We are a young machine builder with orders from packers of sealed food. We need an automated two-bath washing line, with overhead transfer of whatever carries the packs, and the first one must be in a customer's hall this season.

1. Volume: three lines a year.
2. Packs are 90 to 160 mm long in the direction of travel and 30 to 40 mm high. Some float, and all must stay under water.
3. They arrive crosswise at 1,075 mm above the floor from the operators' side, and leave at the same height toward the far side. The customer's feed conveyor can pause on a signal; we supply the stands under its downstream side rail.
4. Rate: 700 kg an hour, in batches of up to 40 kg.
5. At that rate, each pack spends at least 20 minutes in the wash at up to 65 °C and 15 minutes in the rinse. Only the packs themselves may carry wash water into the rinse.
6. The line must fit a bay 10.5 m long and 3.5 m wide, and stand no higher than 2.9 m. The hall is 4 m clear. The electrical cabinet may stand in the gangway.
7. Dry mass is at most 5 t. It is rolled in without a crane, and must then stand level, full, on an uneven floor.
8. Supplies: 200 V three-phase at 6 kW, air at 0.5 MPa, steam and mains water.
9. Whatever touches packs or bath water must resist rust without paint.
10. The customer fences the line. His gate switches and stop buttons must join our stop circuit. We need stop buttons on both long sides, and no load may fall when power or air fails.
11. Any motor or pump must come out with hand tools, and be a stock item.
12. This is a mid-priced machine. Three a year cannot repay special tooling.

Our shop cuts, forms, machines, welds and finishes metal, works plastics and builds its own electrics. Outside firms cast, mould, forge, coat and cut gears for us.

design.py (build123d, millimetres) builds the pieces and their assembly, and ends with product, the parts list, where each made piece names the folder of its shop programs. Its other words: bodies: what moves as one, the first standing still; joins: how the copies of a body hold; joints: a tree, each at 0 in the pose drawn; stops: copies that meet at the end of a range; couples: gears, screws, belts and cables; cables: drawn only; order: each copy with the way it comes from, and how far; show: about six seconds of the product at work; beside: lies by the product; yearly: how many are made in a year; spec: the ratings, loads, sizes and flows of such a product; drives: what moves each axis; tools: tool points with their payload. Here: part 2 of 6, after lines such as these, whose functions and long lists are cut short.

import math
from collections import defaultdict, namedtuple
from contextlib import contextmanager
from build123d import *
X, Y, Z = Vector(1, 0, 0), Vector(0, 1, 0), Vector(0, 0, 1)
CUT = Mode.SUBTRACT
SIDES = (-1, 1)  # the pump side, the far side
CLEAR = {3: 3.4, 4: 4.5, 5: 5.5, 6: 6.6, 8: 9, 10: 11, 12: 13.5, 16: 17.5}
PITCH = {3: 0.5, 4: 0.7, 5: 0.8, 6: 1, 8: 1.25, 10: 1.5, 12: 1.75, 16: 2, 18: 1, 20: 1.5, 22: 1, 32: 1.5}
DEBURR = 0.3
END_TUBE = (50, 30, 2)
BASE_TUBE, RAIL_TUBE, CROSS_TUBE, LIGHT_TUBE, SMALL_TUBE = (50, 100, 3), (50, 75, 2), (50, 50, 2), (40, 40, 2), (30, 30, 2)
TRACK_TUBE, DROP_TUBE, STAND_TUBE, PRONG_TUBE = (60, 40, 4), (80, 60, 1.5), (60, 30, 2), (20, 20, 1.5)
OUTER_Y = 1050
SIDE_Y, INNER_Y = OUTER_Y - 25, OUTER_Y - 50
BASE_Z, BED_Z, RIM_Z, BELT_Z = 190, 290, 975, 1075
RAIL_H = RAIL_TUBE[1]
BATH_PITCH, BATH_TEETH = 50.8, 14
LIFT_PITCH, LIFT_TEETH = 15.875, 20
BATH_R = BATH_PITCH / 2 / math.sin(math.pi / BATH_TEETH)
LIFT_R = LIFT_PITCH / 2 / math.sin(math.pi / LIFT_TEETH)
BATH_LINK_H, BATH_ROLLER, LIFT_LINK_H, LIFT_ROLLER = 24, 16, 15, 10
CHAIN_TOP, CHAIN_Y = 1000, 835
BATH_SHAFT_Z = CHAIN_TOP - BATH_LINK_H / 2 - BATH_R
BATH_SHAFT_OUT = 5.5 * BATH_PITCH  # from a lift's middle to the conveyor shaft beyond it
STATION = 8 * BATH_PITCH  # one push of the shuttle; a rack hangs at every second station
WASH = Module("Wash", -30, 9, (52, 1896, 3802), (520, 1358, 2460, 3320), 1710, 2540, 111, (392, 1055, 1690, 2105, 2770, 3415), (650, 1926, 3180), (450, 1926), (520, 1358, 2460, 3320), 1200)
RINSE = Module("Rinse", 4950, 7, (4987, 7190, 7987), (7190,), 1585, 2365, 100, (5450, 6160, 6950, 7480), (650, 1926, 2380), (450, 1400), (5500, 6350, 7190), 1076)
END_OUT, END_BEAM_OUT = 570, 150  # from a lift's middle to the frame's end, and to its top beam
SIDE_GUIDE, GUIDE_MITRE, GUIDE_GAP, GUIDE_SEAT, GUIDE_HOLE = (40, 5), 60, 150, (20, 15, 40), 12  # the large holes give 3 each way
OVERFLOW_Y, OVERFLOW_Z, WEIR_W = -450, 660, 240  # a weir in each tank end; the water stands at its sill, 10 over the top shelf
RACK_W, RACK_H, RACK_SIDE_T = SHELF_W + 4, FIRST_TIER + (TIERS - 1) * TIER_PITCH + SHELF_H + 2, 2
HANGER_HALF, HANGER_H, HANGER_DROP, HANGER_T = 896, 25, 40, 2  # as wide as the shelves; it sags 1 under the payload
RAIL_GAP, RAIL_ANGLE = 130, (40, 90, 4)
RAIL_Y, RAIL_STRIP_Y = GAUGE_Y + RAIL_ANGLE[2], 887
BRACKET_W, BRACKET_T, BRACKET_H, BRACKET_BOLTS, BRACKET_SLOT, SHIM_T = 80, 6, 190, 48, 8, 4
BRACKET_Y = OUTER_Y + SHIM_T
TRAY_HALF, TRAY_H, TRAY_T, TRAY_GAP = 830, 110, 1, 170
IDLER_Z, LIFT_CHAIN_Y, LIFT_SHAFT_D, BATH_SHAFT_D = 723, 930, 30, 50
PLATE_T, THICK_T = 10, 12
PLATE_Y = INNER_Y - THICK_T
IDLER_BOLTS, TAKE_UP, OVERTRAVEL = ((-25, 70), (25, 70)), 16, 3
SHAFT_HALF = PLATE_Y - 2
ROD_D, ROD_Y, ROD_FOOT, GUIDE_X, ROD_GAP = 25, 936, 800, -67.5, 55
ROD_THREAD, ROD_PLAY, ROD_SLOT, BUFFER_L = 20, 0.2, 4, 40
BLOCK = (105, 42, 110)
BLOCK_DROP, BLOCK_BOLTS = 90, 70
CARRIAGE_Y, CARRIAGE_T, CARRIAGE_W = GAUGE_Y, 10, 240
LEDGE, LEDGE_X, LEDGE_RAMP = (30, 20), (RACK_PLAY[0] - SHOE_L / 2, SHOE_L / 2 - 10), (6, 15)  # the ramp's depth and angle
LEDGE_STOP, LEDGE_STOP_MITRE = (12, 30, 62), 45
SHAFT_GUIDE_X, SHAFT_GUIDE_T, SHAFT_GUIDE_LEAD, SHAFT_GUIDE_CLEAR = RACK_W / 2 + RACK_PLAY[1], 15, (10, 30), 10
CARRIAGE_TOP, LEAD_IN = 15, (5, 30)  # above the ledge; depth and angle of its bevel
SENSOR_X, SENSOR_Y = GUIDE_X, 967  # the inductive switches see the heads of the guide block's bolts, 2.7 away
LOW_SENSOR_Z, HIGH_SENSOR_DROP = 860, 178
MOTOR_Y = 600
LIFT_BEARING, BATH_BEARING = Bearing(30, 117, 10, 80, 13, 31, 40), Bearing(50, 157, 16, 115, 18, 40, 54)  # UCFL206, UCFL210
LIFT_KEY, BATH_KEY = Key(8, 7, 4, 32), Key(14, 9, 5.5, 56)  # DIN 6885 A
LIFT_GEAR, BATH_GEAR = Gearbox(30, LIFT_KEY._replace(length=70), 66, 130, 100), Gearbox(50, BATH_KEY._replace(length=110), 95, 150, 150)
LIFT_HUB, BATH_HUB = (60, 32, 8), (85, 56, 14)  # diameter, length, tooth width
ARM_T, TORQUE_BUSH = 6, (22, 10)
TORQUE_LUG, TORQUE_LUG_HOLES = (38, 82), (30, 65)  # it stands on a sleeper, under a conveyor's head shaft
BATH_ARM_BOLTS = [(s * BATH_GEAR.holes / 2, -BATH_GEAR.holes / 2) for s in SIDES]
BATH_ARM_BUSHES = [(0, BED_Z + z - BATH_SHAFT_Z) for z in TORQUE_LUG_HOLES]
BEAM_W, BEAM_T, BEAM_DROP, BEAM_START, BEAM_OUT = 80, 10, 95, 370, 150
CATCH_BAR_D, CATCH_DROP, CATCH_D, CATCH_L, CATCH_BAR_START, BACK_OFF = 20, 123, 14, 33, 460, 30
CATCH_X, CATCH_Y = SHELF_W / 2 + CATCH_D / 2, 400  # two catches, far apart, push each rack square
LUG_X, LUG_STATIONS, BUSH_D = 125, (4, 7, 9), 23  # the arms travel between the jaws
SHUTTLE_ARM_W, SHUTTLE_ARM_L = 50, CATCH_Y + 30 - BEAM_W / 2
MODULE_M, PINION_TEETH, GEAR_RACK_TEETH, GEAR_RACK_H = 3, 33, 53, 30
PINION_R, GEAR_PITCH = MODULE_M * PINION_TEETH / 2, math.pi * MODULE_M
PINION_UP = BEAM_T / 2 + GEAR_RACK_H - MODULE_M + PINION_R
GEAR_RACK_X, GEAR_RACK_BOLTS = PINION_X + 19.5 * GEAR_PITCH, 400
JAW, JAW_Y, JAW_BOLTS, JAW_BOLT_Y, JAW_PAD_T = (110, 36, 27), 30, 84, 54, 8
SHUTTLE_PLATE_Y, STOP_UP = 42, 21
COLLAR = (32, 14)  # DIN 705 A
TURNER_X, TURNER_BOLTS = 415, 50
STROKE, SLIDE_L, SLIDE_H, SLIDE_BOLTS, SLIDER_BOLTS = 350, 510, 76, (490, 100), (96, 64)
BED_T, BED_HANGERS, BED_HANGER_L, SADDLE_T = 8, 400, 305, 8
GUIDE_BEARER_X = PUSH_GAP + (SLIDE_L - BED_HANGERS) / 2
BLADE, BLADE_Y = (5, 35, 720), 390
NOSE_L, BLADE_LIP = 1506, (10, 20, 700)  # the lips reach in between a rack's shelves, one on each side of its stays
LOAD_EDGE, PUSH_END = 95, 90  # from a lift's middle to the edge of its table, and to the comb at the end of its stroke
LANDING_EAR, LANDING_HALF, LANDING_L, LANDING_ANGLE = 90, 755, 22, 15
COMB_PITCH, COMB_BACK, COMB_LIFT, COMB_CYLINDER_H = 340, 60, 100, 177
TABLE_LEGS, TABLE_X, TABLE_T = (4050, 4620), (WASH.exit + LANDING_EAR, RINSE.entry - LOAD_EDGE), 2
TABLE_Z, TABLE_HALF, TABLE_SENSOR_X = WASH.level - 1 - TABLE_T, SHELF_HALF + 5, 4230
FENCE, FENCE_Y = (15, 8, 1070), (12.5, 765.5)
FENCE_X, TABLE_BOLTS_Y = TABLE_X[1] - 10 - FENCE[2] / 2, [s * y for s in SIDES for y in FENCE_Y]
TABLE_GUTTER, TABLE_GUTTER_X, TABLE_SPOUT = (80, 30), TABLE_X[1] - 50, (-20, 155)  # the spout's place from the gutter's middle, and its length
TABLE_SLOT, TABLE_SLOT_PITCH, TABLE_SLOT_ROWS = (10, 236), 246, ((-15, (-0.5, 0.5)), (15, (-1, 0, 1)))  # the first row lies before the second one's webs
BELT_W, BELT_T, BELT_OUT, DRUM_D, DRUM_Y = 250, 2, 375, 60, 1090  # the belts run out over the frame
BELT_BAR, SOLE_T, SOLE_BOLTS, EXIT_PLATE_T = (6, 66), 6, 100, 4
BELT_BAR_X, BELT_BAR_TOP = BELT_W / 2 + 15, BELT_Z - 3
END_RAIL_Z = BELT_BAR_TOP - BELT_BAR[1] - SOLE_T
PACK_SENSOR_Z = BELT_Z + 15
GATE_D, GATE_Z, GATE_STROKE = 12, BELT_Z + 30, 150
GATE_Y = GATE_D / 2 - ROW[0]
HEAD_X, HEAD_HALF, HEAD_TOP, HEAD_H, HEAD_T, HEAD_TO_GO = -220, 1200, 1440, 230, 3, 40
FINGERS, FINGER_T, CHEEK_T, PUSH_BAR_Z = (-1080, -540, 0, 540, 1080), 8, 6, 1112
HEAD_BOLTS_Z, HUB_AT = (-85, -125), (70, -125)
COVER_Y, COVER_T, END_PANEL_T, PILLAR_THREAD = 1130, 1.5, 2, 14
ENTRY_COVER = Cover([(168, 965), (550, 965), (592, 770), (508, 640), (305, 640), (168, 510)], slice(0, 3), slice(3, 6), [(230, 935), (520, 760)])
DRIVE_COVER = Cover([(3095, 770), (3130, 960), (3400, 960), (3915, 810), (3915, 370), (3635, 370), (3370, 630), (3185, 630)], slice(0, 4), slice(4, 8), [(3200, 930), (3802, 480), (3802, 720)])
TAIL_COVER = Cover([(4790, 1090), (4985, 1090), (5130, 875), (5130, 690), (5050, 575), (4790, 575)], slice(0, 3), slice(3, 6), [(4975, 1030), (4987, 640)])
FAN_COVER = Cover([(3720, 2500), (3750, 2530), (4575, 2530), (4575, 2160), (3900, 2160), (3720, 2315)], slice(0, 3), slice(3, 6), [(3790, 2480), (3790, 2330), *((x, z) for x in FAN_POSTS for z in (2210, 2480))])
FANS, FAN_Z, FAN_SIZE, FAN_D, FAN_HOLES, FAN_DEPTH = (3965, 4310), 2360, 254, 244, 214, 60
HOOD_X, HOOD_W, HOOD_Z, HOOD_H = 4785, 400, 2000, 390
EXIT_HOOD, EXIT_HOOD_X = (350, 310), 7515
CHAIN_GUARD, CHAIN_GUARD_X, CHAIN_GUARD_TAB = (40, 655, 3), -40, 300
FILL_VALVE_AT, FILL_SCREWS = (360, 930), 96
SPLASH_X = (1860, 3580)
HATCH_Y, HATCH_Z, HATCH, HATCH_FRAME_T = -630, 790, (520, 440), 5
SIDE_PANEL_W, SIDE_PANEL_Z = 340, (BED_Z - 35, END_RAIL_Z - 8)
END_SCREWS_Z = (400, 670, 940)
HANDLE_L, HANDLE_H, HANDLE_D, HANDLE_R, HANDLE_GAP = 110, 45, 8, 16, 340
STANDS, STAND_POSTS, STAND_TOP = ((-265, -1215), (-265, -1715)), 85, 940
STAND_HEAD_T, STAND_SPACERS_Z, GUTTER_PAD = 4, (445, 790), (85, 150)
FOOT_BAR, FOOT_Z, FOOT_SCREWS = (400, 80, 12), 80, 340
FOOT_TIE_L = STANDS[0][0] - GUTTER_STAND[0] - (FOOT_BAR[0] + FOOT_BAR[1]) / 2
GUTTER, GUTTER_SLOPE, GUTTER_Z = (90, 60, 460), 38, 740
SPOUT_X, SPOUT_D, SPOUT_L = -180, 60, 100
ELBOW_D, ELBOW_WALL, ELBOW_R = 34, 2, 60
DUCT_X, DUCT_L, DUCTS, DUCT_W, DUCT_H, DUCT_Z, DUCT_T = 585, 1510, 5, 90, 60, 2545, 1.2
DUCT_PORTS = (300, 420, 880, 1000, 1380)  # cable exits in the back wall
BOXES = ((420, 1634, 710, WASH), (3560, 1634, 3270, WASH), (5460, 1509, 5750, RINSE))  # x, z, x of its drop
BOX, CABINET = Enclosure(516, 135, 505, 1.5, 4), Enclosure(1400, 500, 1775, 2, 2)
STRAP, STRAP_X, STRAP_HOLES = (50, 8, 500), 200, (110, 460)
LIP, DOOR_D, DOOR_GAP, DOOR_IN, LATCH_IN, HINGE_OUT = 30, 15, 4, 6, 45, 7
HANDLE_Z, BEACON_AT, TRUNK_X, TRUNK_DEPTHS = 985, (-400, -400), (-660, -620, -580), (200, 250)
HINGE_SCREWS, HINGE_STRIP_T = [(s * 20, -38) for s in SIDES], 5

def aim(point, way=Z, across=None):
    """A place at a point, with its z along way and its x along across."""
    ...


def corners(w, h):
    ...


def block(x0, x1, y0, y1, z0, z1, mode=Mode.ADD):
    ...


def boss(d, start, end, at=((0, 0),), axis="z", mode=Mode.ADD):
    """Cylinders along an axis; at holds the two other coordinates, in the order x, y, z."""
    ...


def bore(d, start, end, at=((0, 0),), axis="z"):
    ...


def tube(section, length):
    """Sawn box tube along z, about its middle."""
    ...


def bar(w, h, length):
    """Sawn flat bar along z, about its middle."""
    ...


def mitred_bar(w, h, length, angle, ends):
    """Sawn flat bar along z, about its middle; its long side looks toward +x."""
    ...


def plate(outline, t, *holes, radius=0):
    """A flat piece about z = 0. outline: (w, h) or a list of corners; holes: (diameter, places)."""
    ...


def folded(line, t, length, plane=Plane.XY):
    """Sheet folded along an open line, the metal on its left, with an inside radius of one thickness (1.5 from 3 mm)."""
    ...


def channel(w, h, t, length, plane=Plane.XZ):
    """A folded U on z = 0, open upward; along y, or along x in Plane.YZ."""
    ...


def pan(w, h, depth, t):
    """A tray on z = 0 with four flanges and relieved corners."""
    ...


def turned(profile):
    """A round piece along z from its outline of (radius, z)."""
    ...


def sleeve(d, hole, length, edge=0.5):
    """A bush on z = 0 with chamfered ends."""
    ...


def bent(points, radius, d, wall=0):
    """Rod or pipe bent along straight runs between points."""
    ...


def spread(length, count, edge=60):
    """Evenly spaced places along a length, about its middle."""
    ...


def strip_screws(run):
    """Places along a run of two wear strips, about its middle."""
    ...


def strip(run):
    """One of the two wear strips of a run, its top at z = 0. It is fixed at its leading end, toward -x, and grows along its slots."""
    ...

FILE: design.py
def overhead_rail(m):
    """An angle along z with its heel on the axis: the flat leg toward +x, the guiding leg toward +y."""
    (w, h, t), length = RAIL_ANGLE, m.span - 2 * RAIL_GAP
    with BuildPart() as part:
        with BuildSketch():
            Polygon((0, 0), (w, 0), (w, t), (t, t), (t, h), (0, h), align=None)
        extrude(amount=length / 2, both=True)
        bore(4, 0, t, [(RAIL_Y - RAIL_STRIP_Y, z) for z in strip_screws(length)], "y")
    return part.part


def make_wash_overhead_rail():
    return overhead_rail(WASH)


def make_rinse_overhead_rail():
    return overhead_rail(RINSE)


def make_wash_rail_strip():
    return strip(WASH.span - 2 * RAIL_GAP)


def make_rinse_rail_strip():
    return strip(RINSE.span - 2 * RAIL_GAP)


def make_rail_bracket():
    """Its inside corner lies on the z axis: the arm reaches toward +x, the leg toward +y."""
    with BuildPart() as part:
        add(folded([(BRACKET_Y - RAIL_Y + RAIL_ANGLE[0], 0), (0, 0), (0, BRACKET_H)], BRACKET_T, BRACKET_W))
        with BuildSketch(Plane.YZ), Locations(*[(BRACKET_H - RAIL_H / 2, s * BRACKET_BOLTS / 2) for s in SIDES]):
            SlotCenterToCenter(BRACKET_SLOT, CLEAR[8])  # the slots level the rail
        extrude(amount=-BRACKET_T, mode=CUT)
    return part.part


def make_bracket_shim():
    """Behind each bracket; it is cut 2 to 6 thick, as the gauge asks."""
    return plate((BRACKET_W, 60), SHIM_T, (CLEAR[8], [(s * BRACKET_BOLTS / 2, 0) for s in SIDES]))


def make_bracket_rib():
    return plate([(0, 15), (30, 15), (30, 80), (12, BRACKET_H), (0, BRACKET_H)], BRACKET_T)


def make_wash_drip_tray():
    return channel(2 * TRAY_HALF, TRAY_H, TRAY_T, (WASH.span - 2 * TRAY_GAP) / 3, Plane.YZ)


def make_rinse_drip_tray():
    return channel(2 * TRAY_HALF, TRAY_H / 2, TRAY_T, (RINSE.span - 2 * TRAY_GAP) / 3, Plane.YZ)


# ---------------------------------------------------------------- chain drives

def keyway(d, key, start, end):
    """The keyway of a hub about z, toward +x."""
    block(0, d / 2 + key.height - key.depth + 0.3, -key.width / 2, key.width / 2, start, end, CUT)


def sprocket(teeth, radius, roller, width):
    """A toothed disc about z = 0 with a roller seat on +x."""
    with BuildPart() as part:
        with BuildSketch():
            Circle(radius + 0.45 * roller)
            with PolarLocations(radius, teeth):
                Polygon((-roller / 2, -0.3 * roller), (0, -0.56 * roller), (roller, -0.9 * roller), (roller, 0.9 * roller), (0, 0.56 * roller), (-roller / 2, 0.3 * roller), align=None, mode=CUT)
        extrude(amount=width / 2, both=True)
    return part.part


def keyed(wheel, hub, d, key):
    """A wheel with its hub toward +z, a keyway, and an M8 set screw opposite the key."""
    hub_d, length, width = hub
    with BuildPart() as part:
        add(wheel)
        add(Pos(0, 0, -width / 2) * sleeve(hub_d, d, length))
        bore(d, -width, length)
        keyway(d, key, -width, length)
        bore(8, -hub_d, 0, [(0, length / 2)], "x")
    return part.part


def make_lift_sprocket():
    return keyed(sprocket(LIFT_TEETH, LIFT_R, LIFT_ROLLER, LIFT_HUB[2]), LIFT_HUB, LIFT_SHAFT_D, LIFT_KEY)


def make_bath_sprocket():
    return keyed(sprocket(BATH_TEETH, BATH_R, BATH_ROLLER, BATH_HUB[2]), BATH_HUB, BATH_SHAFT_D, BATH_KEY)


def make_idler_race():
    return turned([(6.1, -6), (12, -6), (12, -2), (16, -2), (16, 2), (12, 2), (12, 6), (6.1, 6)])


def make_idler_sprocket():
    with BuildPart() as part:
        add(sprocket(LIFT_TEETH, LIFT_R, LIFT_ROLLER, LIFT_HUB[2]))
        bore(24.1, -5, 5)
        bore(32.1, -2.05, 2.05)
    return part.part


def make_idler_spacer():
    return sleeve(24, CLEAR[12], PLATE_Y - THICK_T - LIFT_CHAIN_Y - 6)


def round_loop(centres, radius, share, out=0):
    """The point at a share of the way round two wheels, one at the origin and one on +x, moved outward by out."""
    arc = math.pi * radius
    run = share % 1 * 2 * (centres + arc)
    way, run = (1, run) if run < centres + arc else (-1, run - centres - arc)
    turn = max(run - centres, 0) / radius
    x, y = min(run, centres) - centres / 2 + (radius + out) * math.sin(turn), (radius + out) * math.cos(turn)
    return centres / 2 + way * x, way * y


def chain(centres, radius, pitch, teeth, height, roller, inner, outer):
    """A closed roller chain: two rows of waisted link plates, and the rollers as one band between them."""
    count = 2 * (round(2 * centres / pitch) + teeth)
    with BuildPart() as part:
        with BuildSketch(Plane.XY.offset(inner / 2), Plane.XY.offset(-outer / 2)):
            for way, mode in ((1, Mode.ADD), (-1, CUT)):
                Polygon(*[round_loop(centres, radius, -k / count, way * (roller / 2 + 1 if k % 2 else height / 2)) for k in range(count)], align=None, mode=mode)
        extrude(amount=(outer - inner) / 2)
        with BuildSketch(), Locations((centres / 2, 0)):
            SlotCenterToCenter(centres, 2 * radius + roller)
            SlotCenterToCenter(centres, 2 * radius - roller, mode=CUT)
        extrude(amount=inner / 2, both=True)
    return part.part


def make_wash_lift_chain():
    return chain(WASH.links * LIFT_PITCH, LIFT_R, LIFT_PITCH, LIFT_TEETH, LIFT_LINK_H, LIFT_ROLLER, 9.5, 20)


def make_rinse_lift_chain():
    return chain(RINSE.links * LIFT_PITCH, LIFT_R, LIFT_PITCH, LIFT_TEETH, LIFT_LINK_H, LIFT_ROLLER, 9.5, 20)


def make_wash_bath_chain():
    return chain(WASH.span + 2 * BATH_SHAFT_OUT, BATH_R, BATH_PITCH, BATH_TEETH, BATH_LINK_H, BATH_ROLLER, 16, 30)


def make_rinse_bath_chain():
    return chain(RINSE.span + 2 * BATH_SHAFT_OUT, BATH_R, BATH_PITCH, BATH_TEETH, BATH_LINK_H, BATH_ROLLER, 16, 30)


LIFT_KEYS = ((12 - LIFT_CHAIN_Y, LIFT_KEY), (MOTOR_Y, LIFT_GEAR.key), (LIFT_CHAIN_Y - 12, LIFT_KEY))  # under sprocket, gear motor and sprocket
BATH_KEYS = ((21 - CHAIN_Y, BATH_KEY), (MOTOR_Y, BATH_GEAR.key), (CHAIN_Y - 21, BATH_KEY))


def cross_shaft(d, seats):
    """One straight bright bar along z, with closed keyseats in one line toward +x, so that its sprockets are in phase."""
    with BuildPart() as part:
        boss(d, -SHAFT_HALF, SHAFT_HALF)
        chamfer(part.edges().filter_by(GeomType.CIRCLE), DEBURR)
        for z, key in seats:
            with BuildSketch(Plane.YZ.offset(d / 2 - key.depth)), Locations((0, z)):
                SlotOverall(key.length, key.width, rotation=90)
            extrude(amount=key.depth, mode=CUT)
    return part.part


def make_lift_shaft():
    return cross_shaft(LIFT_SHAFT_D, LIFT_KEYS)


def make_bath_head_shaft():
    return cross_shaft(BATH_SHAFT_D, BATH_KEYS)


def make_bath_tail_shaft():
    return cross_shaft(BATH_SHAFT_D, BATH_KEYS[::2])


def make_torque_bush():
    """Rubber between two steel sleeves: the gear motor follows its shaft's run-out. Drawn as one piece"""
    return sleeve(TORQUE_BUSH[0] + 0.05, 10.2, TORQUE_BUSH[1])


def feather(d, key):
    with BuildPart() as part:
        with BuildSketch(Plane.YZ.offset(d / 2 - key.depth)):
            SlotOverall(key.length, key.width, rotation=90)
        extrude(amount=key.height)
    return part.part


def make_lift_key():
    return feather(LIFT_SHAFT_D, LIFT_KEY)


def make_bath_key():
    return feather(BATH_SHAFT_D, BATH_KEY)


def make_lift_motor_key():
    return feather(LIFT_SHAFT_D, LIFT_GEAR.key)


def make_bath_motor_key():
    return feather(BATH_SHAFT_D, BATH_GEAR.key)


def bearing_insert(b, play=0):
    r, ring = b.bore / 2 - 4 * play, 0.68 * b.bore + play
    return turned([(r, 3 - play), (ring, 3 - play), (ring, 10 - play), (ring + 8, 10 - play), (ring + 8, b.body - 5 + play), (ring, b.body - 5 + play), (ring, b.width), (r, b.width)])


def locked_insert(b):
    with BuildPart() as part:
        add(bearing_insert(b))
        bore(6, -b.bore, 0, [(0, b.width - 4.5)], "x")
    return part.part


def bearing_housing(b):
    """A two-bolt flange on z = 0, its bolts on x."""
    with BuildPart() as part:
        with BuildSketch() as outline:
            Polygon((0, -0.56 * b.boss), (b.holes / 2 + 1.5 * b.bolt, -b.bolt), (b.holes / 2 + 1.5 * b.bolt, b.bolt), (0, 0.56 * b.boss),
                    (-b.holes / 2 - 1.5 * b.bolt, b.bolt), (-b.holes / 2 - 1.5 * b.bolt, -b.bolt), align=None)
            fillet(outline.vertices(), b.bolt)
        extrude(amount=b.flange)
        boss(b.boss - 6, 0, b.body)
        bore(b.bore + 6, 0, b.body)
        add(bearing_insert(b, 0.05), mode=CUT)
        bore(CLEAR[b.bolt], 0, b.flange, [(-b.holes / 2, 0), (b.holes / 2, 0)])
    return part.part


def make_lift_bearing():
    return bearing_housing(LIFT_BEARING)


def make_lift_bearing_insert():
    return locked_insert(LIFT_BEARING)


def make_bath_bearing():
    return bearing_housing(BATH_BEARING)


def make_bath_bearing_insert():
    return locked_insert(BATH_BEARING)


def output_wheel(g, play=0):
    r, w = g.bore / 2 + 10 + play, g.width
    return turned([(0, 0), (r, 0), (r, w / 2 - 15 - play), (r + 20, w / 2 - 15 - play), (r + 20, w / 2 + 15 + play), (r, w / 2 + 15 + play), (r, w), (0, w)])


def gear_motor(g, brake):
    """A right-angle gear motor: the output along z, the tapped face at z = 0, the motor toward +x."""
    mid = g.width / 2
    with BuildPart() as part:
        with BuildSketch():
            RectangleRounded(2 * g.half, 2 * g.half, 14)
        extrude(amount=g.width)
        tail = [(62, 250), (54, 258), (30, 258), (30, 295), (0, 295)] if brake else [(62, 205), (54, 213), (0, 213)]
        add(aim((g.half, 0, mid), X) * turned([(0, 0), (52, 0), (52, 20), (56, 24), (56, 160), (62, 160), *tail]))
        with Locations(aim((g.half + 92, 0, mid), X)), PolarLocations(57, 12, 15):
            Box(8, 3, 130)
        block(g.half + 50, g.half + 130, -35, 35, mid + 45, mid + 100)
        add(output_wheel(g, 0.05), mode=CUT)
        bore(10, 0, 22, corners(g.holes, g.holes))
    return part.part


def hollow_output(g):
    with BuildPart() as part:
        add(output_wheel(g))
        boss(g.bore + 20, g.width, g.width + 12)
        bore(g.bore, 0, g.width + 12)
        keyway(g.bore, g.key, 0, g.width + 12)
        bore(6, -g.bore, 0, [(0, g.width + 6)], "x")
    return part.part


def make_lift_motor():
    return gear_motor(LIFT_GEAR, brake=True)


def make_lift_motor_output():
    return hollow_output(LIFT_GEAR)


def make_bath_motor():
    return gear_motor(BATH_GEAR, brake=False)


def make_bath_motor_output():
    return hollow_output(BATH_GEAR)


def make_lift_torque_arm():
    """About the lift shaft; its far edge is welded to the top beam."""
    back, half = 25 - END_BEAM_OUT - LIFT_R, LIFT_GEAR.holes / 2
    return plate([(back, -14), (-half - 20, -68), (-half + 18, -68), (-half + 18, 68), (-half - 20, 68), (back, 50)], ARM_T, (TORQUE_BUSH[0], [(-half, -half), (-half, half)]))


def make_bath_torque_arm():
    """About the head shaft; it is bolted flat to the gear motor, and its foot bears on the lug through two rubber bushes."""
    eye, half = TORQUE_BUSH[0], BATH_GEAR.holes / 2
    foot = BATH_ARM_BUSHES[0][1] - eye
    outline = [(-eye, foot), (eye, foot), (half + 20, -half - 25), (half + 20, -half + 20), (-half - 20, -half + 20), (-half - 20, -half - 25)]
    return plate(outline, ARM_T, (CLEAR[10], BATH_ARM_BOLTS), (eye, BATH_ARM_BUSHES))


def make_torque_lug():
    w, h = TORQUE_LUG
    return plate([(-w / 2, 0), (w / 2, 0), (w / 2, h), (-w / 2, h)], THICK_T, (10, [(0, z) for z in TORQUE_LUG_HOLES]))


def make_foot_plate():
    """Carries a conveyor bearing in take-up slots, the lift's idler and its lower limit switch; y is the height above the floor."""
    out = -BATH_SHAFT_OUT - 62
    with BuildPart() as part:
        add(plate([(out, 765), (-30, 765), (10, 690), (100, 690), (100, 985), (out, 985)], THICK_T, (8, [(LIFT_R + x, IDLER_Z + y) for x, y in IDLER_BOLTS]), (18, [(SENSOR_X, LOW_SENSOR_Z)]), radius=10))
        with BuildSketch(), Locations(*[(-BATH_SHAFT_OUT, BATH_SHAFT_Z + s * BATH_BEARING.holes / 2) for s in SIDES]):
            SlotCenterToCenter(24, CLEAR[16])
        extrude(amount=THICK_T, both=True, mode=CUT)
        with BuildSketch(), Locations((LIFT_R, IDLER_Z)):
            SlotCenterToCenter(TAKE_UP, 14, rotation=90)
        extrude(amount=THICK_T, both=True, mode=CUT)
    return part.part


def make_idler_plate():
    """About the idler's bolt; it slides down in its slots to tension the lift chain."""
    with BuildPart() as part:
        add(plate([(-25, -25), (25, -25), (42, 45), (42, 95), (-42, 95), (-42, 45)], THICK_T, (12, [(0, 0)]), radius=8))
        with BuildSketch(), Locations(*IDLER_BOLTS):
            SlotCenterToCenter(TAKE_UP, CLEAR[8], rotation=90)
        extrude(amount=THICK_T, both=True, mode=CUT)
    return part.part


def make_head_plate():
    """Carries a lift bearing and the upper limit switch; y is the height above the lift shaft."""
    bolts = [(LIFT_R + s * LIFT_BEARING.holes / 2, 0) for s in SIDES]
    return plate([(-128, -205), (-35, -205), (20, -48), (130, -48), (130, 45), (-100, 45), (-100, -30), (-128, -30)], THICK_T, (10, bolts), (18, [(SENSOR_X, -HIGH_SENSOR_DROP)]), radius=6)


def make_take_up_lug():
    return plate([(-20, 0), (20, 0), (20, 44), (-20, 44)], PLATE_T, (10, [(0, 28)]))


ROD_HOLES = [(-ROD_GAP / 2, 0), (ROD_GAP / 2, 0)]


def make_rod_lug():
    """Its slots set the carriages' gauge."""
    with BuildPart() as part:
        add(plate([(-46, -19), (46, -19), (46, PLATE_Y - ROD_Y), (-46, PLATE_Y - ROD_Y)], PLATE_T, (6, [(0, 0)])))
        with BuildSketch(), Locations(*ROD_HOLES):
            SlotCenterToCenter(ROD_SLOT, CLEAR[10], rotation=90)
        extrude(amount=PLATE_T, both=True, mode=CUT)
    return part.part


def make_buffer():
    return turned([(0, -10), (3, -10), (3, 0), (10, 0), (10, BUFFER_L - 2), (8, BUFFER_L), (0, BUFFER_L)])


def guide_rod(m):
    length = m.rod_top - ROD_FOOT
    with BuildPart() as part:
        boss(ROD_D, 0, length)
        chamfer(part.edges().filter_by(GeomType.CIRCLE), DEBURR)
        for z, way in ((0, Z), (length, -Z)):
            add(aim((0, 0, z), way) * tapped(10, ROD_THREAD), mode=CUT)
    return part.part


def tapped(d, depth):
    """The room of a blind tapped hole along +z: thread, three pitches of drilled hole, and the drill's point."""
    core, floor = (d - PITCH[d]) / 2, depth + 3 * PITCH[d]
    return turned([(0, 0), (d / 2, 0), (d / 2, depth), (core, depth), (core, floor), (0, floor + 0.6 * core)])


def make_wash_guide_rod():
    return guide_rod(WASH)


def make_rinse_guide_rod():
    return guide_rod(RINSE)


def make_guide_block():
    with BuildPart() as part:
        Box(*BLOCK)
        for way in (Z, -Z):
            with Locations(*[aim(Vector(x, y, 0) + way * BLOCK[2] / 2, way) for x, y in ROD_HOLES]):
                CounterSinkHole((ROD_D + ROD_PLAY) / 2, ROD_D / 2 + 1, BLOCK[2], 90)
        bore(CLEAR[8], -BLOCK[1], BLOCK[1], [(0, s * BLOCK_BOLTS / 2) for s in SIDES], "y")
    return part.part


CHAIN_PINS = [(0, s * LIFT_PITCH / 2) for s in SIDES]


def make_carriage_plate():
    """y is the height above the ledge; the bevel, toward +z, centres a rack as the ledge rises under it."""
    holes = [(x, y - BLOCK_DROP) for x, y in corners(2 * GUIDE_X, BLOCK_BOLTS)]
    half = CARRIAGE_W / 2
    outline = [(-half, CARRIAGE_TOP), (-half, -40), (-95, -150), (95, -150), (half, -40), (half, CARRIAGE_TOP)]
    with BuildPart() as part:
        add(plate(outline, CARRIAGE_T, (8, holes), (CLEAR[5], [(x, y - BLOCK_DROP) for x, y in CHAIN_PINS]), radius=6))
        split(bisect_by=Plane((0, CARRIAGE_TOP, CARRIAGE_T / 2 - LEAD_IN[0]), z_dir=(0, -math.tan(math.radians(LEAD_IN[1])), -1)))
    return part.part


def make_ledge():
    """Along x, its top at z = 0. Toward the bath it ends in a ramp, short of its own shoe, so that it never takes the next rack's."""
    (w, h), (depth, angle) = LEDGE, LEDGE_RAMP
    with BuildPart() as part:
        block(*LEDGE_X, -w / 2, w / 2, -h, 0)
        split(bisect_by=Plane((LEDGE_X[1], 0, -depth), z_dir=(-math.tan(math.radians(angle)), 0, -1)))
    return part.part


def make_ledge_stop():
    """Stands at the ledge's outer end. It halts and squares a rack that comes on the chains or from the shuttle."""
    return mitred_bar(*LEDGE_STOP, LEDGE_STOP_MITRE, [1])


def shaft_guide(m):
    """Backs a lifted rack's side against the pushers, from over the racks in the bath to under those on the rails; y is the height above the floor."""
    face, back, (lead, rise) = SHAFT_GUIDE_X, GUIDE_BEARER_X - CROSS_TUBE[0] / 2, SHAFT_GUIDE_LEAD
    foot, top = CHAIN_TOP + HANGER_H + SHAFT_GUIDE_CLEAR, m.rail_z - RACK_H - SHAFT_GUIDE_CLEAR
    return plate([(face + lead, foot), (face, foot + rise), (face, top - rise), (face + lead, top), (back, top), (back, m.deck - RAIL_H), (face + 30, foot)], SHAFT_GUIDE_T)


def make_wash_shaft_guide():
    return shaft_guide(WASH)


def make_rinse_shaft_guide():
    return shaft_guide(RINSE)


def make_chain_guard():
    """Stands on the head's arm in front of the lift chain; its tab reaches the post."""
    (w, h, t), reach = CHAIN_GUARD, WASH.posts[0] - RAIL_H / 2 - CHAIN_GUARD_X
    low, high = CHAIN_GUARD_TAB - w / 2, CHAIN_GUARD_TAB + w / 2
    return plate([(-w / 2, 0), (w / 2, 0), (w / 2, low), (reach, low), (reach, high), (w / 2, high), (w / 2, h), (-w / 2, h)], t)


def make_chain_attachment():
    """The attachment link's block, between carriage and chain; its two threaded pins, which also pass through the chain, are drawn on one side only"""
    with BuildPart() as part:
        with BuildSketch():
            SlotCenterToCenter(LIFT_PITCH, 14, rotation=90)
        extrude(amount=LIFT_CHAIN_Y - 10 - CARRIAGE_Y - CARRIAGE_T)
        boss(5, -CARRIAGE_T - 6, 0, CHAIN_PINS)
    return part.part


def make_limit_switch():
    """M18 barrel; it senses toward -z."""
    return turned([(0, 0), (9, 0), (9, 50), (6, 54), (6, 62), (0, 62)])


def make_photo_sensor():
    return turned([(0, 0), (9, 0), (9, 45), (6, 49), (6, 60), (0, 60)])


def make_sensor_tab():
    return plate([(-18, -18), (18, -18), (18, 30), (-18, 30)], 4, (18, [(0, 0)]))


def make_sensor_stand():
    foot = PACK_SENSOR_Z - END_RAIL_Z
    return plate([(-18, -18), (18, -18), (18, foot), (-18, foot)], 4, (18, [(0, 0)]))


# ---------------------------------------------------------------- shuttle

def shuttle_beam(m):
    """Along x, measured from the entry lift."""
    with BuildPart() as part:
        block(BEAM_START, m.span + BEAM_OUT, -BEAM_W / 2, BEAM_W / 2, -BEAM_T / 2, BEAM_T / 2)
        bore(CLEAR[6], -BEAM_T, BEAM_T, [(GEAR_RACK_X + s * GEAR_RACK_BOLTS / 2, 0) for s in SIDES])
    return part.part


def make_wash_shuttle_beam():
    return shuttle_beam(WASH)


def make_rinse_shuttle_beam():
    return shuttle_beam(RINSE)


def make_shuttle_arm():
    return bar(SHUTTLE_ARM_W, BEAM_T, SHUTTLE_ARM_L)


def make_turner_arm():
    with BuildPart() as part:
        Box(BEAM_W, BEAM_T, SHUTTLE_ARM_L)
        bore(CLEAR[6], -BEAM_T, BEAM_T, [(s * TURNER_BOLTS / 2, CATCH_Y - (BEAM_W + SHUTTLE_ARM_L) / 2) for s in SIDES], "y")
    return part.part


def catches(m):
    return [k * STATION + CATCH_X for k in range(1, m.stations + 1)]


def catch_bar(m):
    with BuildPart() as part:
        boss(CATCH_BAR_D, 0, m.span + BEAM_OUT - CATCH_BAR_START)
        chamfer(part.edges().filter_by(GeomType.CIRCLE), DEBURR)
        bore(5, -CATCH_BAR_D, CATCH_BAR_D, [(0, 12)], "x")
        bore(6, -CATCH_BAR_D, CATCH_BAR_D, [(0, x - CATCH_BAR_START) for x in catches(m)], "y")
    return part.part


def make_wash_catch_bar():
    return catch_bar(WASH)


def make_rinse_catch_bar():
    return catch_bar(RINSE)


def make_cross_pin():
    return sleeve(5, 0, 30, 0.4)


def make_catch():
    return sleeve(CATCH_D, CLEAR[6], CATCH_L)


def make_catch_lug():
    top = CATCH_DROP - BEAM_DROP - BEAM_T / 2
    return plate([(-20, top), (-20, -12), (-12, -20), (12, -20), (20, -12), (20, top)], PLATE_T, (BUSH_D, [(0, 0)]))


def make_catch_bush():
    return sleeve(BUSH_D + 0.05, CATCH_BAR_D + 0.1, PLATE_T, 0.4)


def make_turner():
    """A rotary air actuator about the x axis, its top against the shuttle's turner arm."""
    top = CATCH_DROP - BEAM_DROP - BEAM_T / 2
    with BuildPart() as part:
        block(-38, 38, -26, 26, -top, top)
        chamfer(part.edges().filter_by(Axis.X), 3)
        bore(12.1, -10, 38, axis="x")
        bore(20, -10, 10, axis="x")
        bore(6, top - 12, top, [(s * TURNER_BOLTS / 2, 0) for s in SIDES])
    return part.part


def make_turner_shaft():
    seat = CATCH_BAR_START - TURNER_X
    with BuildPart() as part:
        boss(19.9, -9.95, 9.95, axis="x")
        boss(12, 0, 40, axis="x")
        boss(30, 39, seat + 22, axis="x")
        bore(CATCH_BAR_D, seat, seat + 22, axis="x")
        bore(5, -15, 15, [(seat + 12, 0)], "y")
    return part.part


def make_thrust_collar():
    with BuildPart() as part:
        add(sleeve(COLLAR[0], CATCH_BAR_D, COLLAR[1]))
        bore(6, -COLLAR[0], 0, [(0, COLLAR[1] / 2)], "x")
    return part.part


def make_pinion_jaw_pad():
    half = JAW[0] / 2
    return plate([(-half, JAW_Y), (half, JAW_Y), (half, JAW_Y + JAW[1]), (-half, JAW_Y + JAW[1])], JAW_PAD_T, (8, [(s * JAW_BOLTS / 2, JAW_BOLT_Y) for s in SIDES]), radius=5)


def make_jaw_pad():
    return plate((JAW[0], 2 * (JAW_Y + JAW[1])), JAW_PAD_T, (8, corners(JAW_BOLTS, 2 * JAW_BOLT_Y)), radius=5)


JAW_GROOVE = (RAIL_H + JAW_PAD_T - BEAM_DROP - BEAM_T / 2, BEAM_T + 0.2, BEAM_W / 2 + 0.1)  # floor, height, back


def make_guide_jaw():
    """Its top lies at z = 0; y is measured from the beam's middle."""
    floor, height, back = JAW_GROOVE
    with BuildPart() as part:
        block(-JAW[0] / 2, JAW[0] / 2, JAW_Y, JAW_Y + JAW[1], -JAW[2], 0)
        block(-JAW[0], JAW[0], 0, back, floor, floor + height, CUT)
        bore(CLEAR[8], -JAW[2], 0, [(s * JAW_BOLTS / 2, JAW_BOLT_Y) for s in SIDES])
    return part.part


def make_gear_rack():
    """Along x on z = 0, with a tooth at the middle."""
    slope, half = math.tan(math.radians(20)), GEAR_RACK_TEETH * GEAR_PITCH / 2
    root, tip = GEAR_PITCH / 4 - 1.25 * MODULE_M * slope + 0.08, GEAR_PITCH / 4 + MODULE_M * slope + 0.08
    with BuildPart() as part:
        block(-half, half, -15, 15, 0, GEAR_RACK_H)
        with BuildSketch(Plane.XZ), Locations((0, GEAR_RACK_H)), GridLocations(GEAR_PITCH, 1, GEAR_RACK_TEETH + 1, 1):
            Polygon((-root, -2.25 * MODULE_M), (root, -2.25 * MODULE_M), (tip, 0), (-tip, 0), align=None)
        extrude(amount=15, both=True, mode=CUT)
        bore(6, 0, 14, [(s * GEAR_RACK_BOLTS / 2, 0) for s in SIDES])
    return part.part


PINION_HUB = (64, 50, 28)


def make_pinion():
    base = PINION_R * math.cos(math.radians(20))
    involute = lambda r: math.tan(a := math.acos(min(base / r, 1))) - a
    radii = [PINION_R + MODULE_M * k for k in (-1.25, -0.9, -0.45, 0, 0.5, 1)]
    flank = [(r, math.pi / 2 / PINION_TEETH + involute(PINION_R) - involute(r)) for r in radii]
    tooth = [(r, -a) for r, a in flank] + flank[::-1]
    outline = [(r * math.cos(t := a + math.tau * k / PINION_TEETH), r * math.sin(t)) for k in range(PINION_TEETH) for r, a in tooth]
    return keyed(plate(outline, PINION_HUB[2]), PINION_HUB, LIFT_SHAFT_D, LIFT_KEY)


def make_shuttle_motor():
    return gear_motor(LIFT_GEAR, brake=True)


def make_shuttle_motor_shaft():
    face = SHUTTLE_PLATE_Y + ARM_T
    with BuildPart() as part:
        add(output_wheel(LIFT_GEAR))
        add(Pos(0, 0, -face - 36) * sleeve(LIFT_SHAFT_D, 0, face + 40, 1))
        add(Pos(0, 0, -face) * make_lift_key(), mode=CUT)
    return part.part


def make_stop_lug():
    return plate([(-14, -13), (14, -13), (SHUTTLE_PLATE_Y, 8), (SHUTTLE_PLATE_Y, 50), (-14, 14)], THICK_T, (6, [(0, 0)]))


def make_shuttle_plate():
    """About the pinion's axis; it spans two top beams."""
    half, under = (WASH.guides[1] - WASH.guides[0]) / 2 - 25, BEAM_DROP - PINION_UP - RAIL_H
    outline = [(-half, under), (-73, under), (-66, -68), (66, -68), (73, under), (half, under), (half, 8), (120, 68), (-120, 68), (-half, 8)]
    return plate(outline, ARM_T, (52, [(0, 0)]), (CLEAR[10], corners(LIFT_GEAR.holes, LIFT_GEAR.holes)))


# ---------------------------------------------------------------- pushers, comb and belts

def slide_frame(piston):
    """A guided rodless cylinder along x; its mounting face is z = 0."""
    half, axis = SLIDE_L / 2, -SLIDE_H / 2
    with BuildPart() as part:
        for s in SIDES:
            block(s * half, s * (half - 20), -70, 70, 2 - SLIDE_H, 0)
        boss(piston + 4, -half, half, [(0, axis)], "x")
        boss(20, -half, half, [(-52, axis), (52, axis)], "x")
        bore(8, -18, 0, corners(*SLIDE_BOLTS))
    return part.part


def slider(piston):
    half, axis = (SLIDE_L - 40 - STROKE) / 2, -SLIDE_H / 2
    with BuildPart() as part:
        block(-half, half, -72, 72, -SLIDE_H, -4)
        chamfer(part.edges().filter_by(Axis.X), 4)
        bore(piston + 4.2, -half, half, [(0, axis)], "x")
        bore(20.1, -half, half, [(-52, axis), (52, axis)], "x")
        bore(8, -SLIDE_H, 16 - SLIDE_H, corners(*SLIDER_BOLTS))
    return part.part


def make_push_cylinder():
    return slide_frame(40)


def make_push_slider():
    return slider(40)


def make_comb_cylinder():
    return slide_frame(50)


def make_comb_slider():
    return slider(50)


def make_slide_bed():
    return plate((SLIDE_L + 10, 130), BED_T, (CLEAR[8], corners(*SLIDE_BOLTS)), radius=8)


def make_saddle():
    return plate((120, 100), SADDLE_T, (CLEAR[8], corners(*SLIDER_BOLTS)))


def make_pusher_blade():
    return bar(*BLADE)


def make_comb_blade():
    return tube(CROSS_TUBE, NOSE_L)  # 125 MPa with the stalled cylinder's 980 N on one tip


def make_blade_cap():
    return plate(CROSS_TUBE[:2], 2, radius=4)


def make_blade_lip():
    return bar(*BLADE_LIP)


def make_lift_cylinder():
    """A guided air cylinder with rod lock, hanging from its flange at z = 0."""
    with BuildPart() as part:
        block(-32, 32, -74, 74, -COMB_CYLINDER_H, 0)
        chamfer(part.edges().filter_by(Axis.Z), 5)
        block(-60, 60, -50, 50, -SADDLE_T, 0)
        bore(CLEAR[8], -SADDLE_T, 0, corners(*SLIDER_BOLTS))
        bore(20.1, -COMB_CYLINDER_H, -12, [(0, y) for y in (-52, 0, 52)])
    return part.part


COMB_BOLTS = (36, 110)
COMB_PLATE_Z = -COMB_CYLINDER_H - COMB_LIFT - 18


def make_lift_cylinder_rod():
    with BuildPart() as part:
        block(-30, 30, -72, 72, COMB_PLATE_Z, COMB_PLATE_Z + 18)
        boss(20, COMB_PLATE_Z + 18, -COMB_LIFT - 14, [(0, y) for y in (-52, 0, 52)])
        bore(8, COMB_PLATE_Z, COMB_PLATE_Z + 16, corners(*COMB_BOLTS))
    return part.part


def make_comb_saddle():
    return plate((64, 140), SADDLE_T, (CLEAR[8], corners(*COMB_BOLTS)), radius=5)


def landing(edge, t):
    """The edge, toward -x, at which a sheet on z = 0 takes packs from a rack: a lip bent down, between two ears that back the rack's sides."""
    tip, relief = edge + LOAD_EDGE - LANDING_EAR, LANDING_HALF + t
    root = tip + LANDING_L
    block(edge, root + 8, -relief, relief, 0, t, CUT)
    add(folded([(tip, -LANDING_L * math.tan(math.radians(LANDING_ANGLE))), (root, 0), (root + 8, 0)], t, 2 * LANDING_HALF, Plane.XZ))


def make_middle_table():
    length, window = TABLE_X[1] - TABLE_X[0], TABLE_SENSOR_X - sum(TABLE_X) / 2
    with BuildPart() as part:
        add(channel(2 * TABLE_HALF, 30, TABLE_T, length, Plane.YZ))
        block(window - 20, window + 20, -INNER_Y, INNER_Y, 10, 30, CUT)
        landing(-length / 2, TABLE_T)
        bore(CLEAR[6], 0, TABLE_T, [(x - sum(TABLE_X) / 2, y) for x in TABLE_LEGS for y in TABLE_BOLTS_Y])
        with BuildSketch(), Locations(*[(TABLE_GUTTER_X - sum(TABLE_X) / 2 + x, s * (sum(FENCE_Y) / 2 + k * TABLE_SLOT_PITCH)) for x, row in TABLE_SLOT_ROWS for k in row for s in SIDES]):
            RectangleRounded(*TABLE_SLOT, 4)
        extrude(amount=TABLE_T, mode=CUT)
    return part.part


def make_table_gutter():
    """Catches the wash water that falls through the table's slots. Its corners are TIG welded shut, but drawn as folded"""
    with BuildPart() as part:
        add(pan(TABLE_GUTTER[0], 2 * TABLE_HALF - 20, TABLE_GUTTER[1], COVER_T))
        bore(ELBOW_D - 2 * ELBOW_WALL, 0, COVER_T, [(TABLE_SPOUT[0], OVERFLOW_Y)])
    return part.part


def make_table_spout():
    """Ends over the box outside the rinse tank's weir, which leads to the floor drain."""
    return sleeve(ELBOW_D, ELBOW_D - 2 * ELBOW_WALL, TABLE_SPOUT[1], DEBURR)


def make_table_fence():
    """Four of them keep the half rows in line with the next rack's openings."""
    with BuildPart() as part:
        add(mitred_bar(*FENCE, GUIDE_MITRE, [-1]))
        bore(6, -FENCE[1], FENCE[1], [(0, x - FENCE_X) for x in TABLE_LEGS], "y")
    return part.part


def make_table_guard():
    return plate((TABLE_LEGS[1] - TABLE_LEGS[0] - 40, 190), COVER_T)

def make_belt_bar():
    with BuildPart() as part:
        Box(*BELT_BAR, 2 * DRUM_Y + DRUM_D)
        with BuildSketch(Plane.YZ), Locations(*[((BELT_BAR[1] - DRUM_D) / 2 + 1, s * DRUM_Y) for s in SIDES]):  # slots to tension and track the belt
            SlotCenterToCenter(TAKE_UP, CLEAR[8], rotation=90)
        extrude(amount=BELT_BAR[0], both=True, mode=CUT)
    return part.part


def make_belt_bed():
    return plate((2 * BELT_BAR_X - BELT_BAR[0], 2 * DRUM_Y - 80), 2)


def make_belt_sole():
    return plate((2 * BELT_BAR_X + BELT_BAR[0], END_TUBE[0]), SOLE_T, (6, [(s * SOLE_BOLTS / 2, 0) for s in SIDES]))


BELT_EDGE = BELT_OUT - BELT_W / 2 - 2  # from the lift's middle
DEAD_PLATE_W = BELT_EDGE - LOAD_EDGE


def make_dead_plate():
    return plate((DEAD_PLATE_W, 2 * TABLE_HALF), 2, radius=3)


def make_exit_plate():
    """x is measured from the lift's middle; its top lies 1 over the outfeed belt."""
    with BuildPart() as part:
        block(LANDING_EAR, BELT_EDGE, -TABLE_HALF - 8, TABLE_HALF + 8, 0, EXIT_PLATE_T)
        landing(LANDING_EAR, EXIT_PLATE_T)
    return part.part


def make_row_stop():
    """Bridges the infeed belt, low enough for the head to pass over it, and runs on along the dead plate; x is measured from the belt's middle."""
    back, gap, tip = -BELT_BAR_X - BELT_BAR[0] / 2, BELT_W / 2 + 4, BELT_OUT - LOAD_EDGE - 5
    return plate([(back, 0), (-gap, 0), (-gap, 4), (gap, 4), (gap, 2), (tip, 2), (tip, 15), (back, 15)], PLATE_T)


def make_belt():
    with BuildPart() as part:
        with BuildSketch(Plane.YZ):
            SlotCenterToCenter(2 * DRUM_Y, DRUM_D + 2 * BELT_T)
            SlotCenterToCenter(2 * DRUM_Y, DRUM_D, mode=CUT)
        extrude(amount=BELT_W / 2, both=True)
    return part.part


AXLE_HALF = BELT_BAR_X - BELT_BAR[0] / 2
CORE_HALF = AXLE_HALF - 22


def drum_axle(core):
    half = [(0, AXLE_HALF - 18), (4, AXLE_HALF - 18), (4, AXLE_HALF), (10, AXLE_HALF), (10, CORE_HALF), (core / 2, CORE_HALF)]
    return turned(half + [(r, -z) for r, z in half[::-1]])


def drum_shell():
    half = [(DRUM_D / 2 - 3, CORE_HALF + 0.1), (10.05, CORE_HALF + 0.1), (10.05, AXLE_HALF - 4), (DRUM_D / 2, AXLE_HALF - 4)]
    return turned(half + [(r, -z) for r, z in half[::-1]])


def make_drum_motor():
    return drum_axle(50)


def make_drum_shell():
    return drum_shell()


def make_roller_axle():
    return drum_axle(26)


def make_roller_shell():
    return drum_shell()


def make_infeed_head():
    """Its face lies at x = 0 and its top at z = 0."""
    with BuildPart() as part:
        add(folded([(22, 0), (0, 0), (0, -HEAD_H)], HEAD_T, 2 * HEAD_HALF, Plane.XZ))
        bore(CLEAR[8], 0, HEAD_T, [(y, z) for y in FINGERS for z in HEAD_BOLTS_Z], "x")
    return part.part


def make_head_cheek():
    return plate([(0, 0), (0, -HEAD_H), (135, -HEAD_H), (135, 0)], CHEEK_T, (6, [HUB_AT]), radius=3)


def make_head_gusset():
    return plate([(-120, 0), (0, 0), (0, -220), (-10, -220), (-120, -10)], 6)


def make_head_knob():
    return turned([(0, -6), (3, -6), (3, 0), (14, 0), (14, 8), (28, 10), (28, 20), (22, 24), (0, 24)])


def make_head_finger():
    """y is the height above the head's top."""
    foot = PUSH_BAR_Z - 25 - HEAD_TOP
    return plate([(-25, foot), (25, foot), (25, -60), (-25, -60)], FINGER_T, (8, [(0, z) for z in HEAD_BOLTS_Z]))


GATE_HOLE = [(PUSH_BAR_Z - GATE_Z, GATE_Y)]  # in the head's bar and nose, whose y points down


def make_head_bar():
    with BuildPart() as part:
        Box(6, 45, 2 * HEAD_HALF + 200)
        bore(20, -3, 3, GATE_HOLE, "x")
    return part.part


def make_head_nose():
    with BuildPart() as part:
        add(tube(CROSS_TUBE, NOSE_L))
        bore(GATE_D + 1, -CROSS_TUBE[0], CROSS_TUBE[0], GATE_HOLE, "x")
    return part.part


def make_gate_cylinder():
    """Its threaded nose ends at z = 0."""
    r, floor = GATE_D / 2 + 0.05, -GATE_STROKE - 50
    return turned([(r, 0), (10, 0), (10, -18), (16, -18), (16, floor - 15), (0, floor - 15), (0, floor), (r, floor)])


def make_gate_rod():
    """Runs out of the head's nose across the belt, behind the first half row, and holds the second back from the rack's stay."""
    r, tip, floor = GATE_D / 2, FINGER_T + CROSS_TUBE[0], -GATE_STROKE - 50
    return turned([(0, floor), (r, floor), (r, tip - 1), (r - 1, tip), (0, tip)])


# ---------------------------------------------------------------- covers, fans and stands

PILLAR_L = COVER_Y - COVER_T - OUTER_Y
RIM_W = PILLAR_L - 20  # the gap to the frame lets water out and cables through


def cover_face(cover, *holes):
    return plate(cover.outline, COVER_T, (CLEAR[6], cover.screws), *holes, radius=2 * COVER_T)


def cover_rim(cover, run):
    return folded(cover.outline[run][::-1], COVER_T, RIM_W)


def make_entry_cover():
    return cover_face(ENTRY_COVER, (CLEAR[5], [(FILL_VALVE_AT[0] + s * FILL_SCREWS / 2, FILL_VALVE_AT[1] + 8) for s in SIDES]))


def make_drive_cover():
    return cover_face(DRIVE_COVER)


def make_tail_cover():
    return cover_face(TAIL_COVER)


def make_fan_cover():
    return cover_face(FAN_COVER, (FAN_D, [(x, FAN_Z) for x in FANS]), (CLEAR[5], [(x + u, FAN_Z + v) for x in FANS for u, v in corners(FAN_HOLES, FAN_HOLES)]))


def make_entry_cover_upper_rim():
    return cover_rim(ENTRY_COVER, ENTRY_COVER.upper)


def make_entry_cover_lower_rim():
    return cover_rim(ENTRY_COVER, ENTRY_COVER.lower)


def make_drive_cover_upper_rim():
    return cover_rim(DRIVE_COVER, DRIVE_COVER.upper)


def make_drive_cover_lower_rim():
    return cover_rim(DRIVE_COVER, DRIVE_COVER.lower)


def make_tail_cover_upper_rim():
    return cover_rim(TAIL_COVER, TAIL_COVER.upper)


def make_tail_cover_lower_rim():
    return cover_rim(TAIL_COVER, TAIL_COVER.lower)


def make_fan_cover_upper_rim():
    return cover_rim(FAN_COVER, FAN_COVER.upper)


def make_fan_cover_lower_rim():
    return cover_rim(FAN_COVER, FAN_COVER.lower)


def make_cover_pillar():
    with BuildPart() as part:
        add(sleeve(16, 0, PILLAR_L))
        add(aim((0, 0, PILLAR_L), -Z) * tapped(6, PILLAR_THREAD), mode=CUT)
    return part.part


def make_fan():
    """Its guarded face lies at z = 0."""
    with BuildPart() as part:
        with BuildSketch():
            RectangleRounded(FAN_SIZE, FAN_SIZE, 12)
            Circle(FAN_D / 2, mode=CUT)
        extrude(amount=FAN_DEPTH)
        with BuildSketch():
            for r in range(112, 50, -10):
                Circle(r + 1)
                Circle(r - 1, mode=CUT)
            Circle(44)
            with PolarLocations(0, 2, 45, 180):
                Rectangle(FAN_D + 4, 6)
        extrude(amount=3)
        add(turned([(0, 3), (10, 3), (10, 16), (34, 16), (34, 44), (0, 44)]))
        bore(5, 0, 12, corners(FAN_HOLES, FAN_HOLES))
    return part.part


def make_fan_rotor():
    with BuildPart() as part:
        add(turned([(10.1, 10), (44, 10), (44, 52), (0, 52), (0, 44.1), (34.1, 44.1), (34.1, 15.9), (10.1, 15.9)]))
        with Locations((0, 0, 31)), PolarLocations(76, 5):
            Box(76, 62, 2, rotation=(30, 0, 0))
    return part.part


def make_lift_hood():
    """y points down; one flange is notched for the limit switch's cable."""
    depth, notch = COVER_Y - OUTER_Y, HOOD_Z + HOOD_H / 2 - round(RINSE.shaft_z - HIGH_SENSOR_DROP)
    with BuildPart() as part:
        add(channel(HOOD_W, depth, COVER_T, HOOD_H))
        block(0, HOOD_W, notch - 15, notch + 15, depth - 20, depth, CUT)
    return part.part


def make_exit_hood():
    return channel(EXIT_HOOD[0], COVER_Y - OUTER_Y, COVER_T, EXIT_HOOD[1])


def make_splash_panel():
    return plate((SPLASH_X[1] - SPLASH_X[0], WASH.deck - RIM_Z), 1, radius=5)


END_PANEL_SCREWS = [(s * SIDE_Y, z) for s in SIDES for z in END_SCREWS_Z]
HATCH_SCREWS = corners(HATCH[0] - 30, HATCH[1] - 30)


def make_end_panel():
    """x runs across the line, y is the height above the floor."""
    with BuildPart() as part:
        add(plate([(-OUTER_Y, BASE_Z), (OUTER_Y, BASE_Z), (OUTER_Y, BELT_Z), (-OUTER_Y, BELT_Z)], END_PANEL_T, (CLEAR[5], END_PANEL_SCREWS),
                  (CLEAR[5], [(HATCH_Y + u, HATCH_Z + v) for u, v in HATCH_SCREWS]), radius=4))
        with BuildSketch(), Locations((HATCH_Y, HATCH_Z)):
            RectangleRounded(HATCH[0] - 60, HATCH[1] - 60, 20)
        extrude(amount=END_PANEL_T, both=True, mode=CUT)
    return part.part


def make_hatch_frame():
    """Behind the end panel, tapped for the hatch"""
    with BuildPart() as part:
        add(plate(HATCH, HATCH_FRAME_T, (5, HATCH_SCREWS), radius=10))
        with BuildSketch():
            RectangleRounded(HATCH[0] - 60, HATCH[1] - 60, 20)
        extrude(amount=HATCH_FRAME_T, both=True, mode=CUT)
    return part.part


def make_side_panel():
    return plate((SIDE_PANEL_W, SIDE_PANEL_Z[1] - SIDE_PANEL_Z[0]), COVER_T, radius=4)


def make_hatch():
    return plate(HATCH, 2, (CLEAR[5], HATCH_SCREWS), radius=10)


HANDLE_RUN = [(0, -HANDLE_L / 2, 0), (0, -HANDLE_L / 2, HANDLE_H), (0, HANDLE_L / 2, HANDLE_H), (0, HANDLE_L / 2, 0)]
ELBOW_RUN = [(0, 0, 0), (-115, 0, 0), (-115, 0, -250)]


def make_hatch_handle():
    return bent(HANDLE_RUN, HANDLE_R, HANDLE_D)


def make_foot_bar():
    return plate(FOOT_BAR[:2], FOOT_BAR[2], (12, [(s * FOOT_SCREWS / 2, 0) for s in SIDES]), radius=5)


def make_foot_tie():
    return bar(*FOOT_BAR[1:], FOOT_TIE_L)


def make_stand_spacer():
    return bar(STAND_POSTS - STAND_TUBE[1], 10, 75)


def make_gutter_pad():
    return plate(GUTTER_PAD, STAND_HEAD_T, radius=5)


def make_levelling_screw():
    return turned([(0, 0), (18, 0), (18, 4), (9, 10), (9, 20), (6, 20), (6, 135), (0, 135)])


def make_stand_head():
    """A fork for the side rails of the customer's cross conveyor."""
    with BuildPart() as part:
        add(channel(140, 105, STAND_HEAD_T, 90))
        bore(CLEAR[10], -80, 80, [(-22, 70), (22, 70)], "x")
    return part.part


def make_gutter():
    with BuildPart() as part:
        add(channel(GUTTER[0], GUTTER[1], COVER_T, GUTTER[2], Plane.YZ))
        bore(50, 0, COVER_T, [(SPOUT_X, 0)])
    return part.part


def make_gutter_spout():
    with BuildPart() as part:
        boss(SPOUT_D, -SPOUT_L, SPOUT_D)
        bore(SPOUT_D - 4, -SPOUT_L, SPOUT_D)
        split(bisect_by=Plane.XY.rotated((0, -GUTTER_SLOPE, 0)), keep=Keep.BOTTOM)
    return part.part


def make_hose_elbow():
    return bent(ELBOW_RUN, ELBOW_R, ELBOW_D, ELBOW_WALL)


# ---------------------------------------------------------------- ducts, boxes and cabinet

def make_duct():
    """Along x from its middle. Each length has the holes for all three drops."""
    with BuildPart() as part:
        add(channel(DUCT_W, DUCT_H, DUCT_T, DUCT_L, Plane.YZ))
        with BuildSketch(), Locations(*[((drop - DUCT_X) % DUCT_L - DUCT_L / 2, 3) for _, _, drop, _ in BOXES]):
            RectangleRounded(54, 68, 6)
        extrude(amount=DUCT_T, mode=CUT)
        bore(26, 0, DUCT_W, [(x - DUCT_L / 2, 26) for x in DUCT_PORTS], "y")
        bore(3.2, -DUCT_W, 0, [(x, DUCT_H - 8) for x in spread(DUCT_L, 2)], "y")
    return part.part


def make_duct_lid():
    """Drawn upside down, as it leaves the brake."""
    with BuildPart() as part:
        add(channel(DUCT_W + 2 * DUCT_T + 0.6, 18, DUCT_T, DUCT_L - 6, Plane.YZ))
        bore(4.5, 0, DUCT_W, [(x, 8 + 2 * DUCT_T) for x in spread(DUCT_L, 2)], "y")
    return part.part


# An enclosure's pieces are drawn with its back on z = 0 and y up.

def pivots(e, hand):
    return [Vector(hand * (e.w / 2 + HINGE_OUT), e.h * share, e.depth + e.t + DOOR_GAP / 2) for share in (0.15, 0.85)]


def hinge_screws(e):
    """Height and depth on the side wall."""
    return [(at.Y + y, at.Z + z) for at in pivots(e, 1) for y, z in HINGE_SCREWS]


def wrap(e, hands, *holes):
    with BuildPart() as part:
        add(Pos(0, e.h / 2, 0) * channel(e.w, e.depth, e.t, e.h))
        for hand in hands:
            bore(CLEAR[5], 0, hand * e.w, hinge_screws(e), "x")
        for d, at in holes:
            bore(d, 0, e.t, at)
    return part.part


def hinge_strip(e):
    """Inside the side wall, tapped for both hinges"""
    return plate((25, e.h - 60), HINGE_STRIP_T, (5, [(0, y - e.h / 2) for y, _ in hinge_screws(e)]))


def make_box_hinge_strip():
    return hinge_strip(BOX)


def make_cabinet_hinge_strip():
    return hinge_strip(CABINET)


def front(e, doors):
    with BuildPart() as part:
        with BuildSketch():
            Rectangle(e.w, e.h + 2 * e.t)
            with GridLocations(e.w / doors, 1, doors, 1):
                RectangleRounded(e.w / doors - 2 * LIP, e.h - 2 * LIP, 8, mode=CUT)
        extrude(amount=e.t / 2, both=True)
    return part.part


def door(w, h, t, latch):
    """Its face lies at z = 0 and its flanges run toward -z. The corners are TIG welded shut and dressed, but drawn as folded"""
    with BuildPart() as part:
        add(Rot(180, 0, 0) * pan(w, h, DOOR_D, t))
        bore(22.4, -t, 0, [latch])
    return part.part


BOX_BOLTS = [(s * STRAP_X, z) for s in SIDES for z in STRAP_HOLES]
BOX_DOOR, CABINET_DOOR = (BOX.w - 2 * DOOR_IN, BOX.h - 2 * DOOR_IN), (CABINET.w / 2 - 2 - DOOR_IN, CABINET.h - 44)
BOX_LATCH = (LATCH_IN - BOX.w / 2, -30)
LEFT_LATCH = (CABINET_DOOR[0] / 2 + 2 - LATCH_IN, HANDLE_Z - CABINET.h / 2)
RIGHT_LATCH = (-LEFT_LATCH[0], LEFT_LATCH[1])
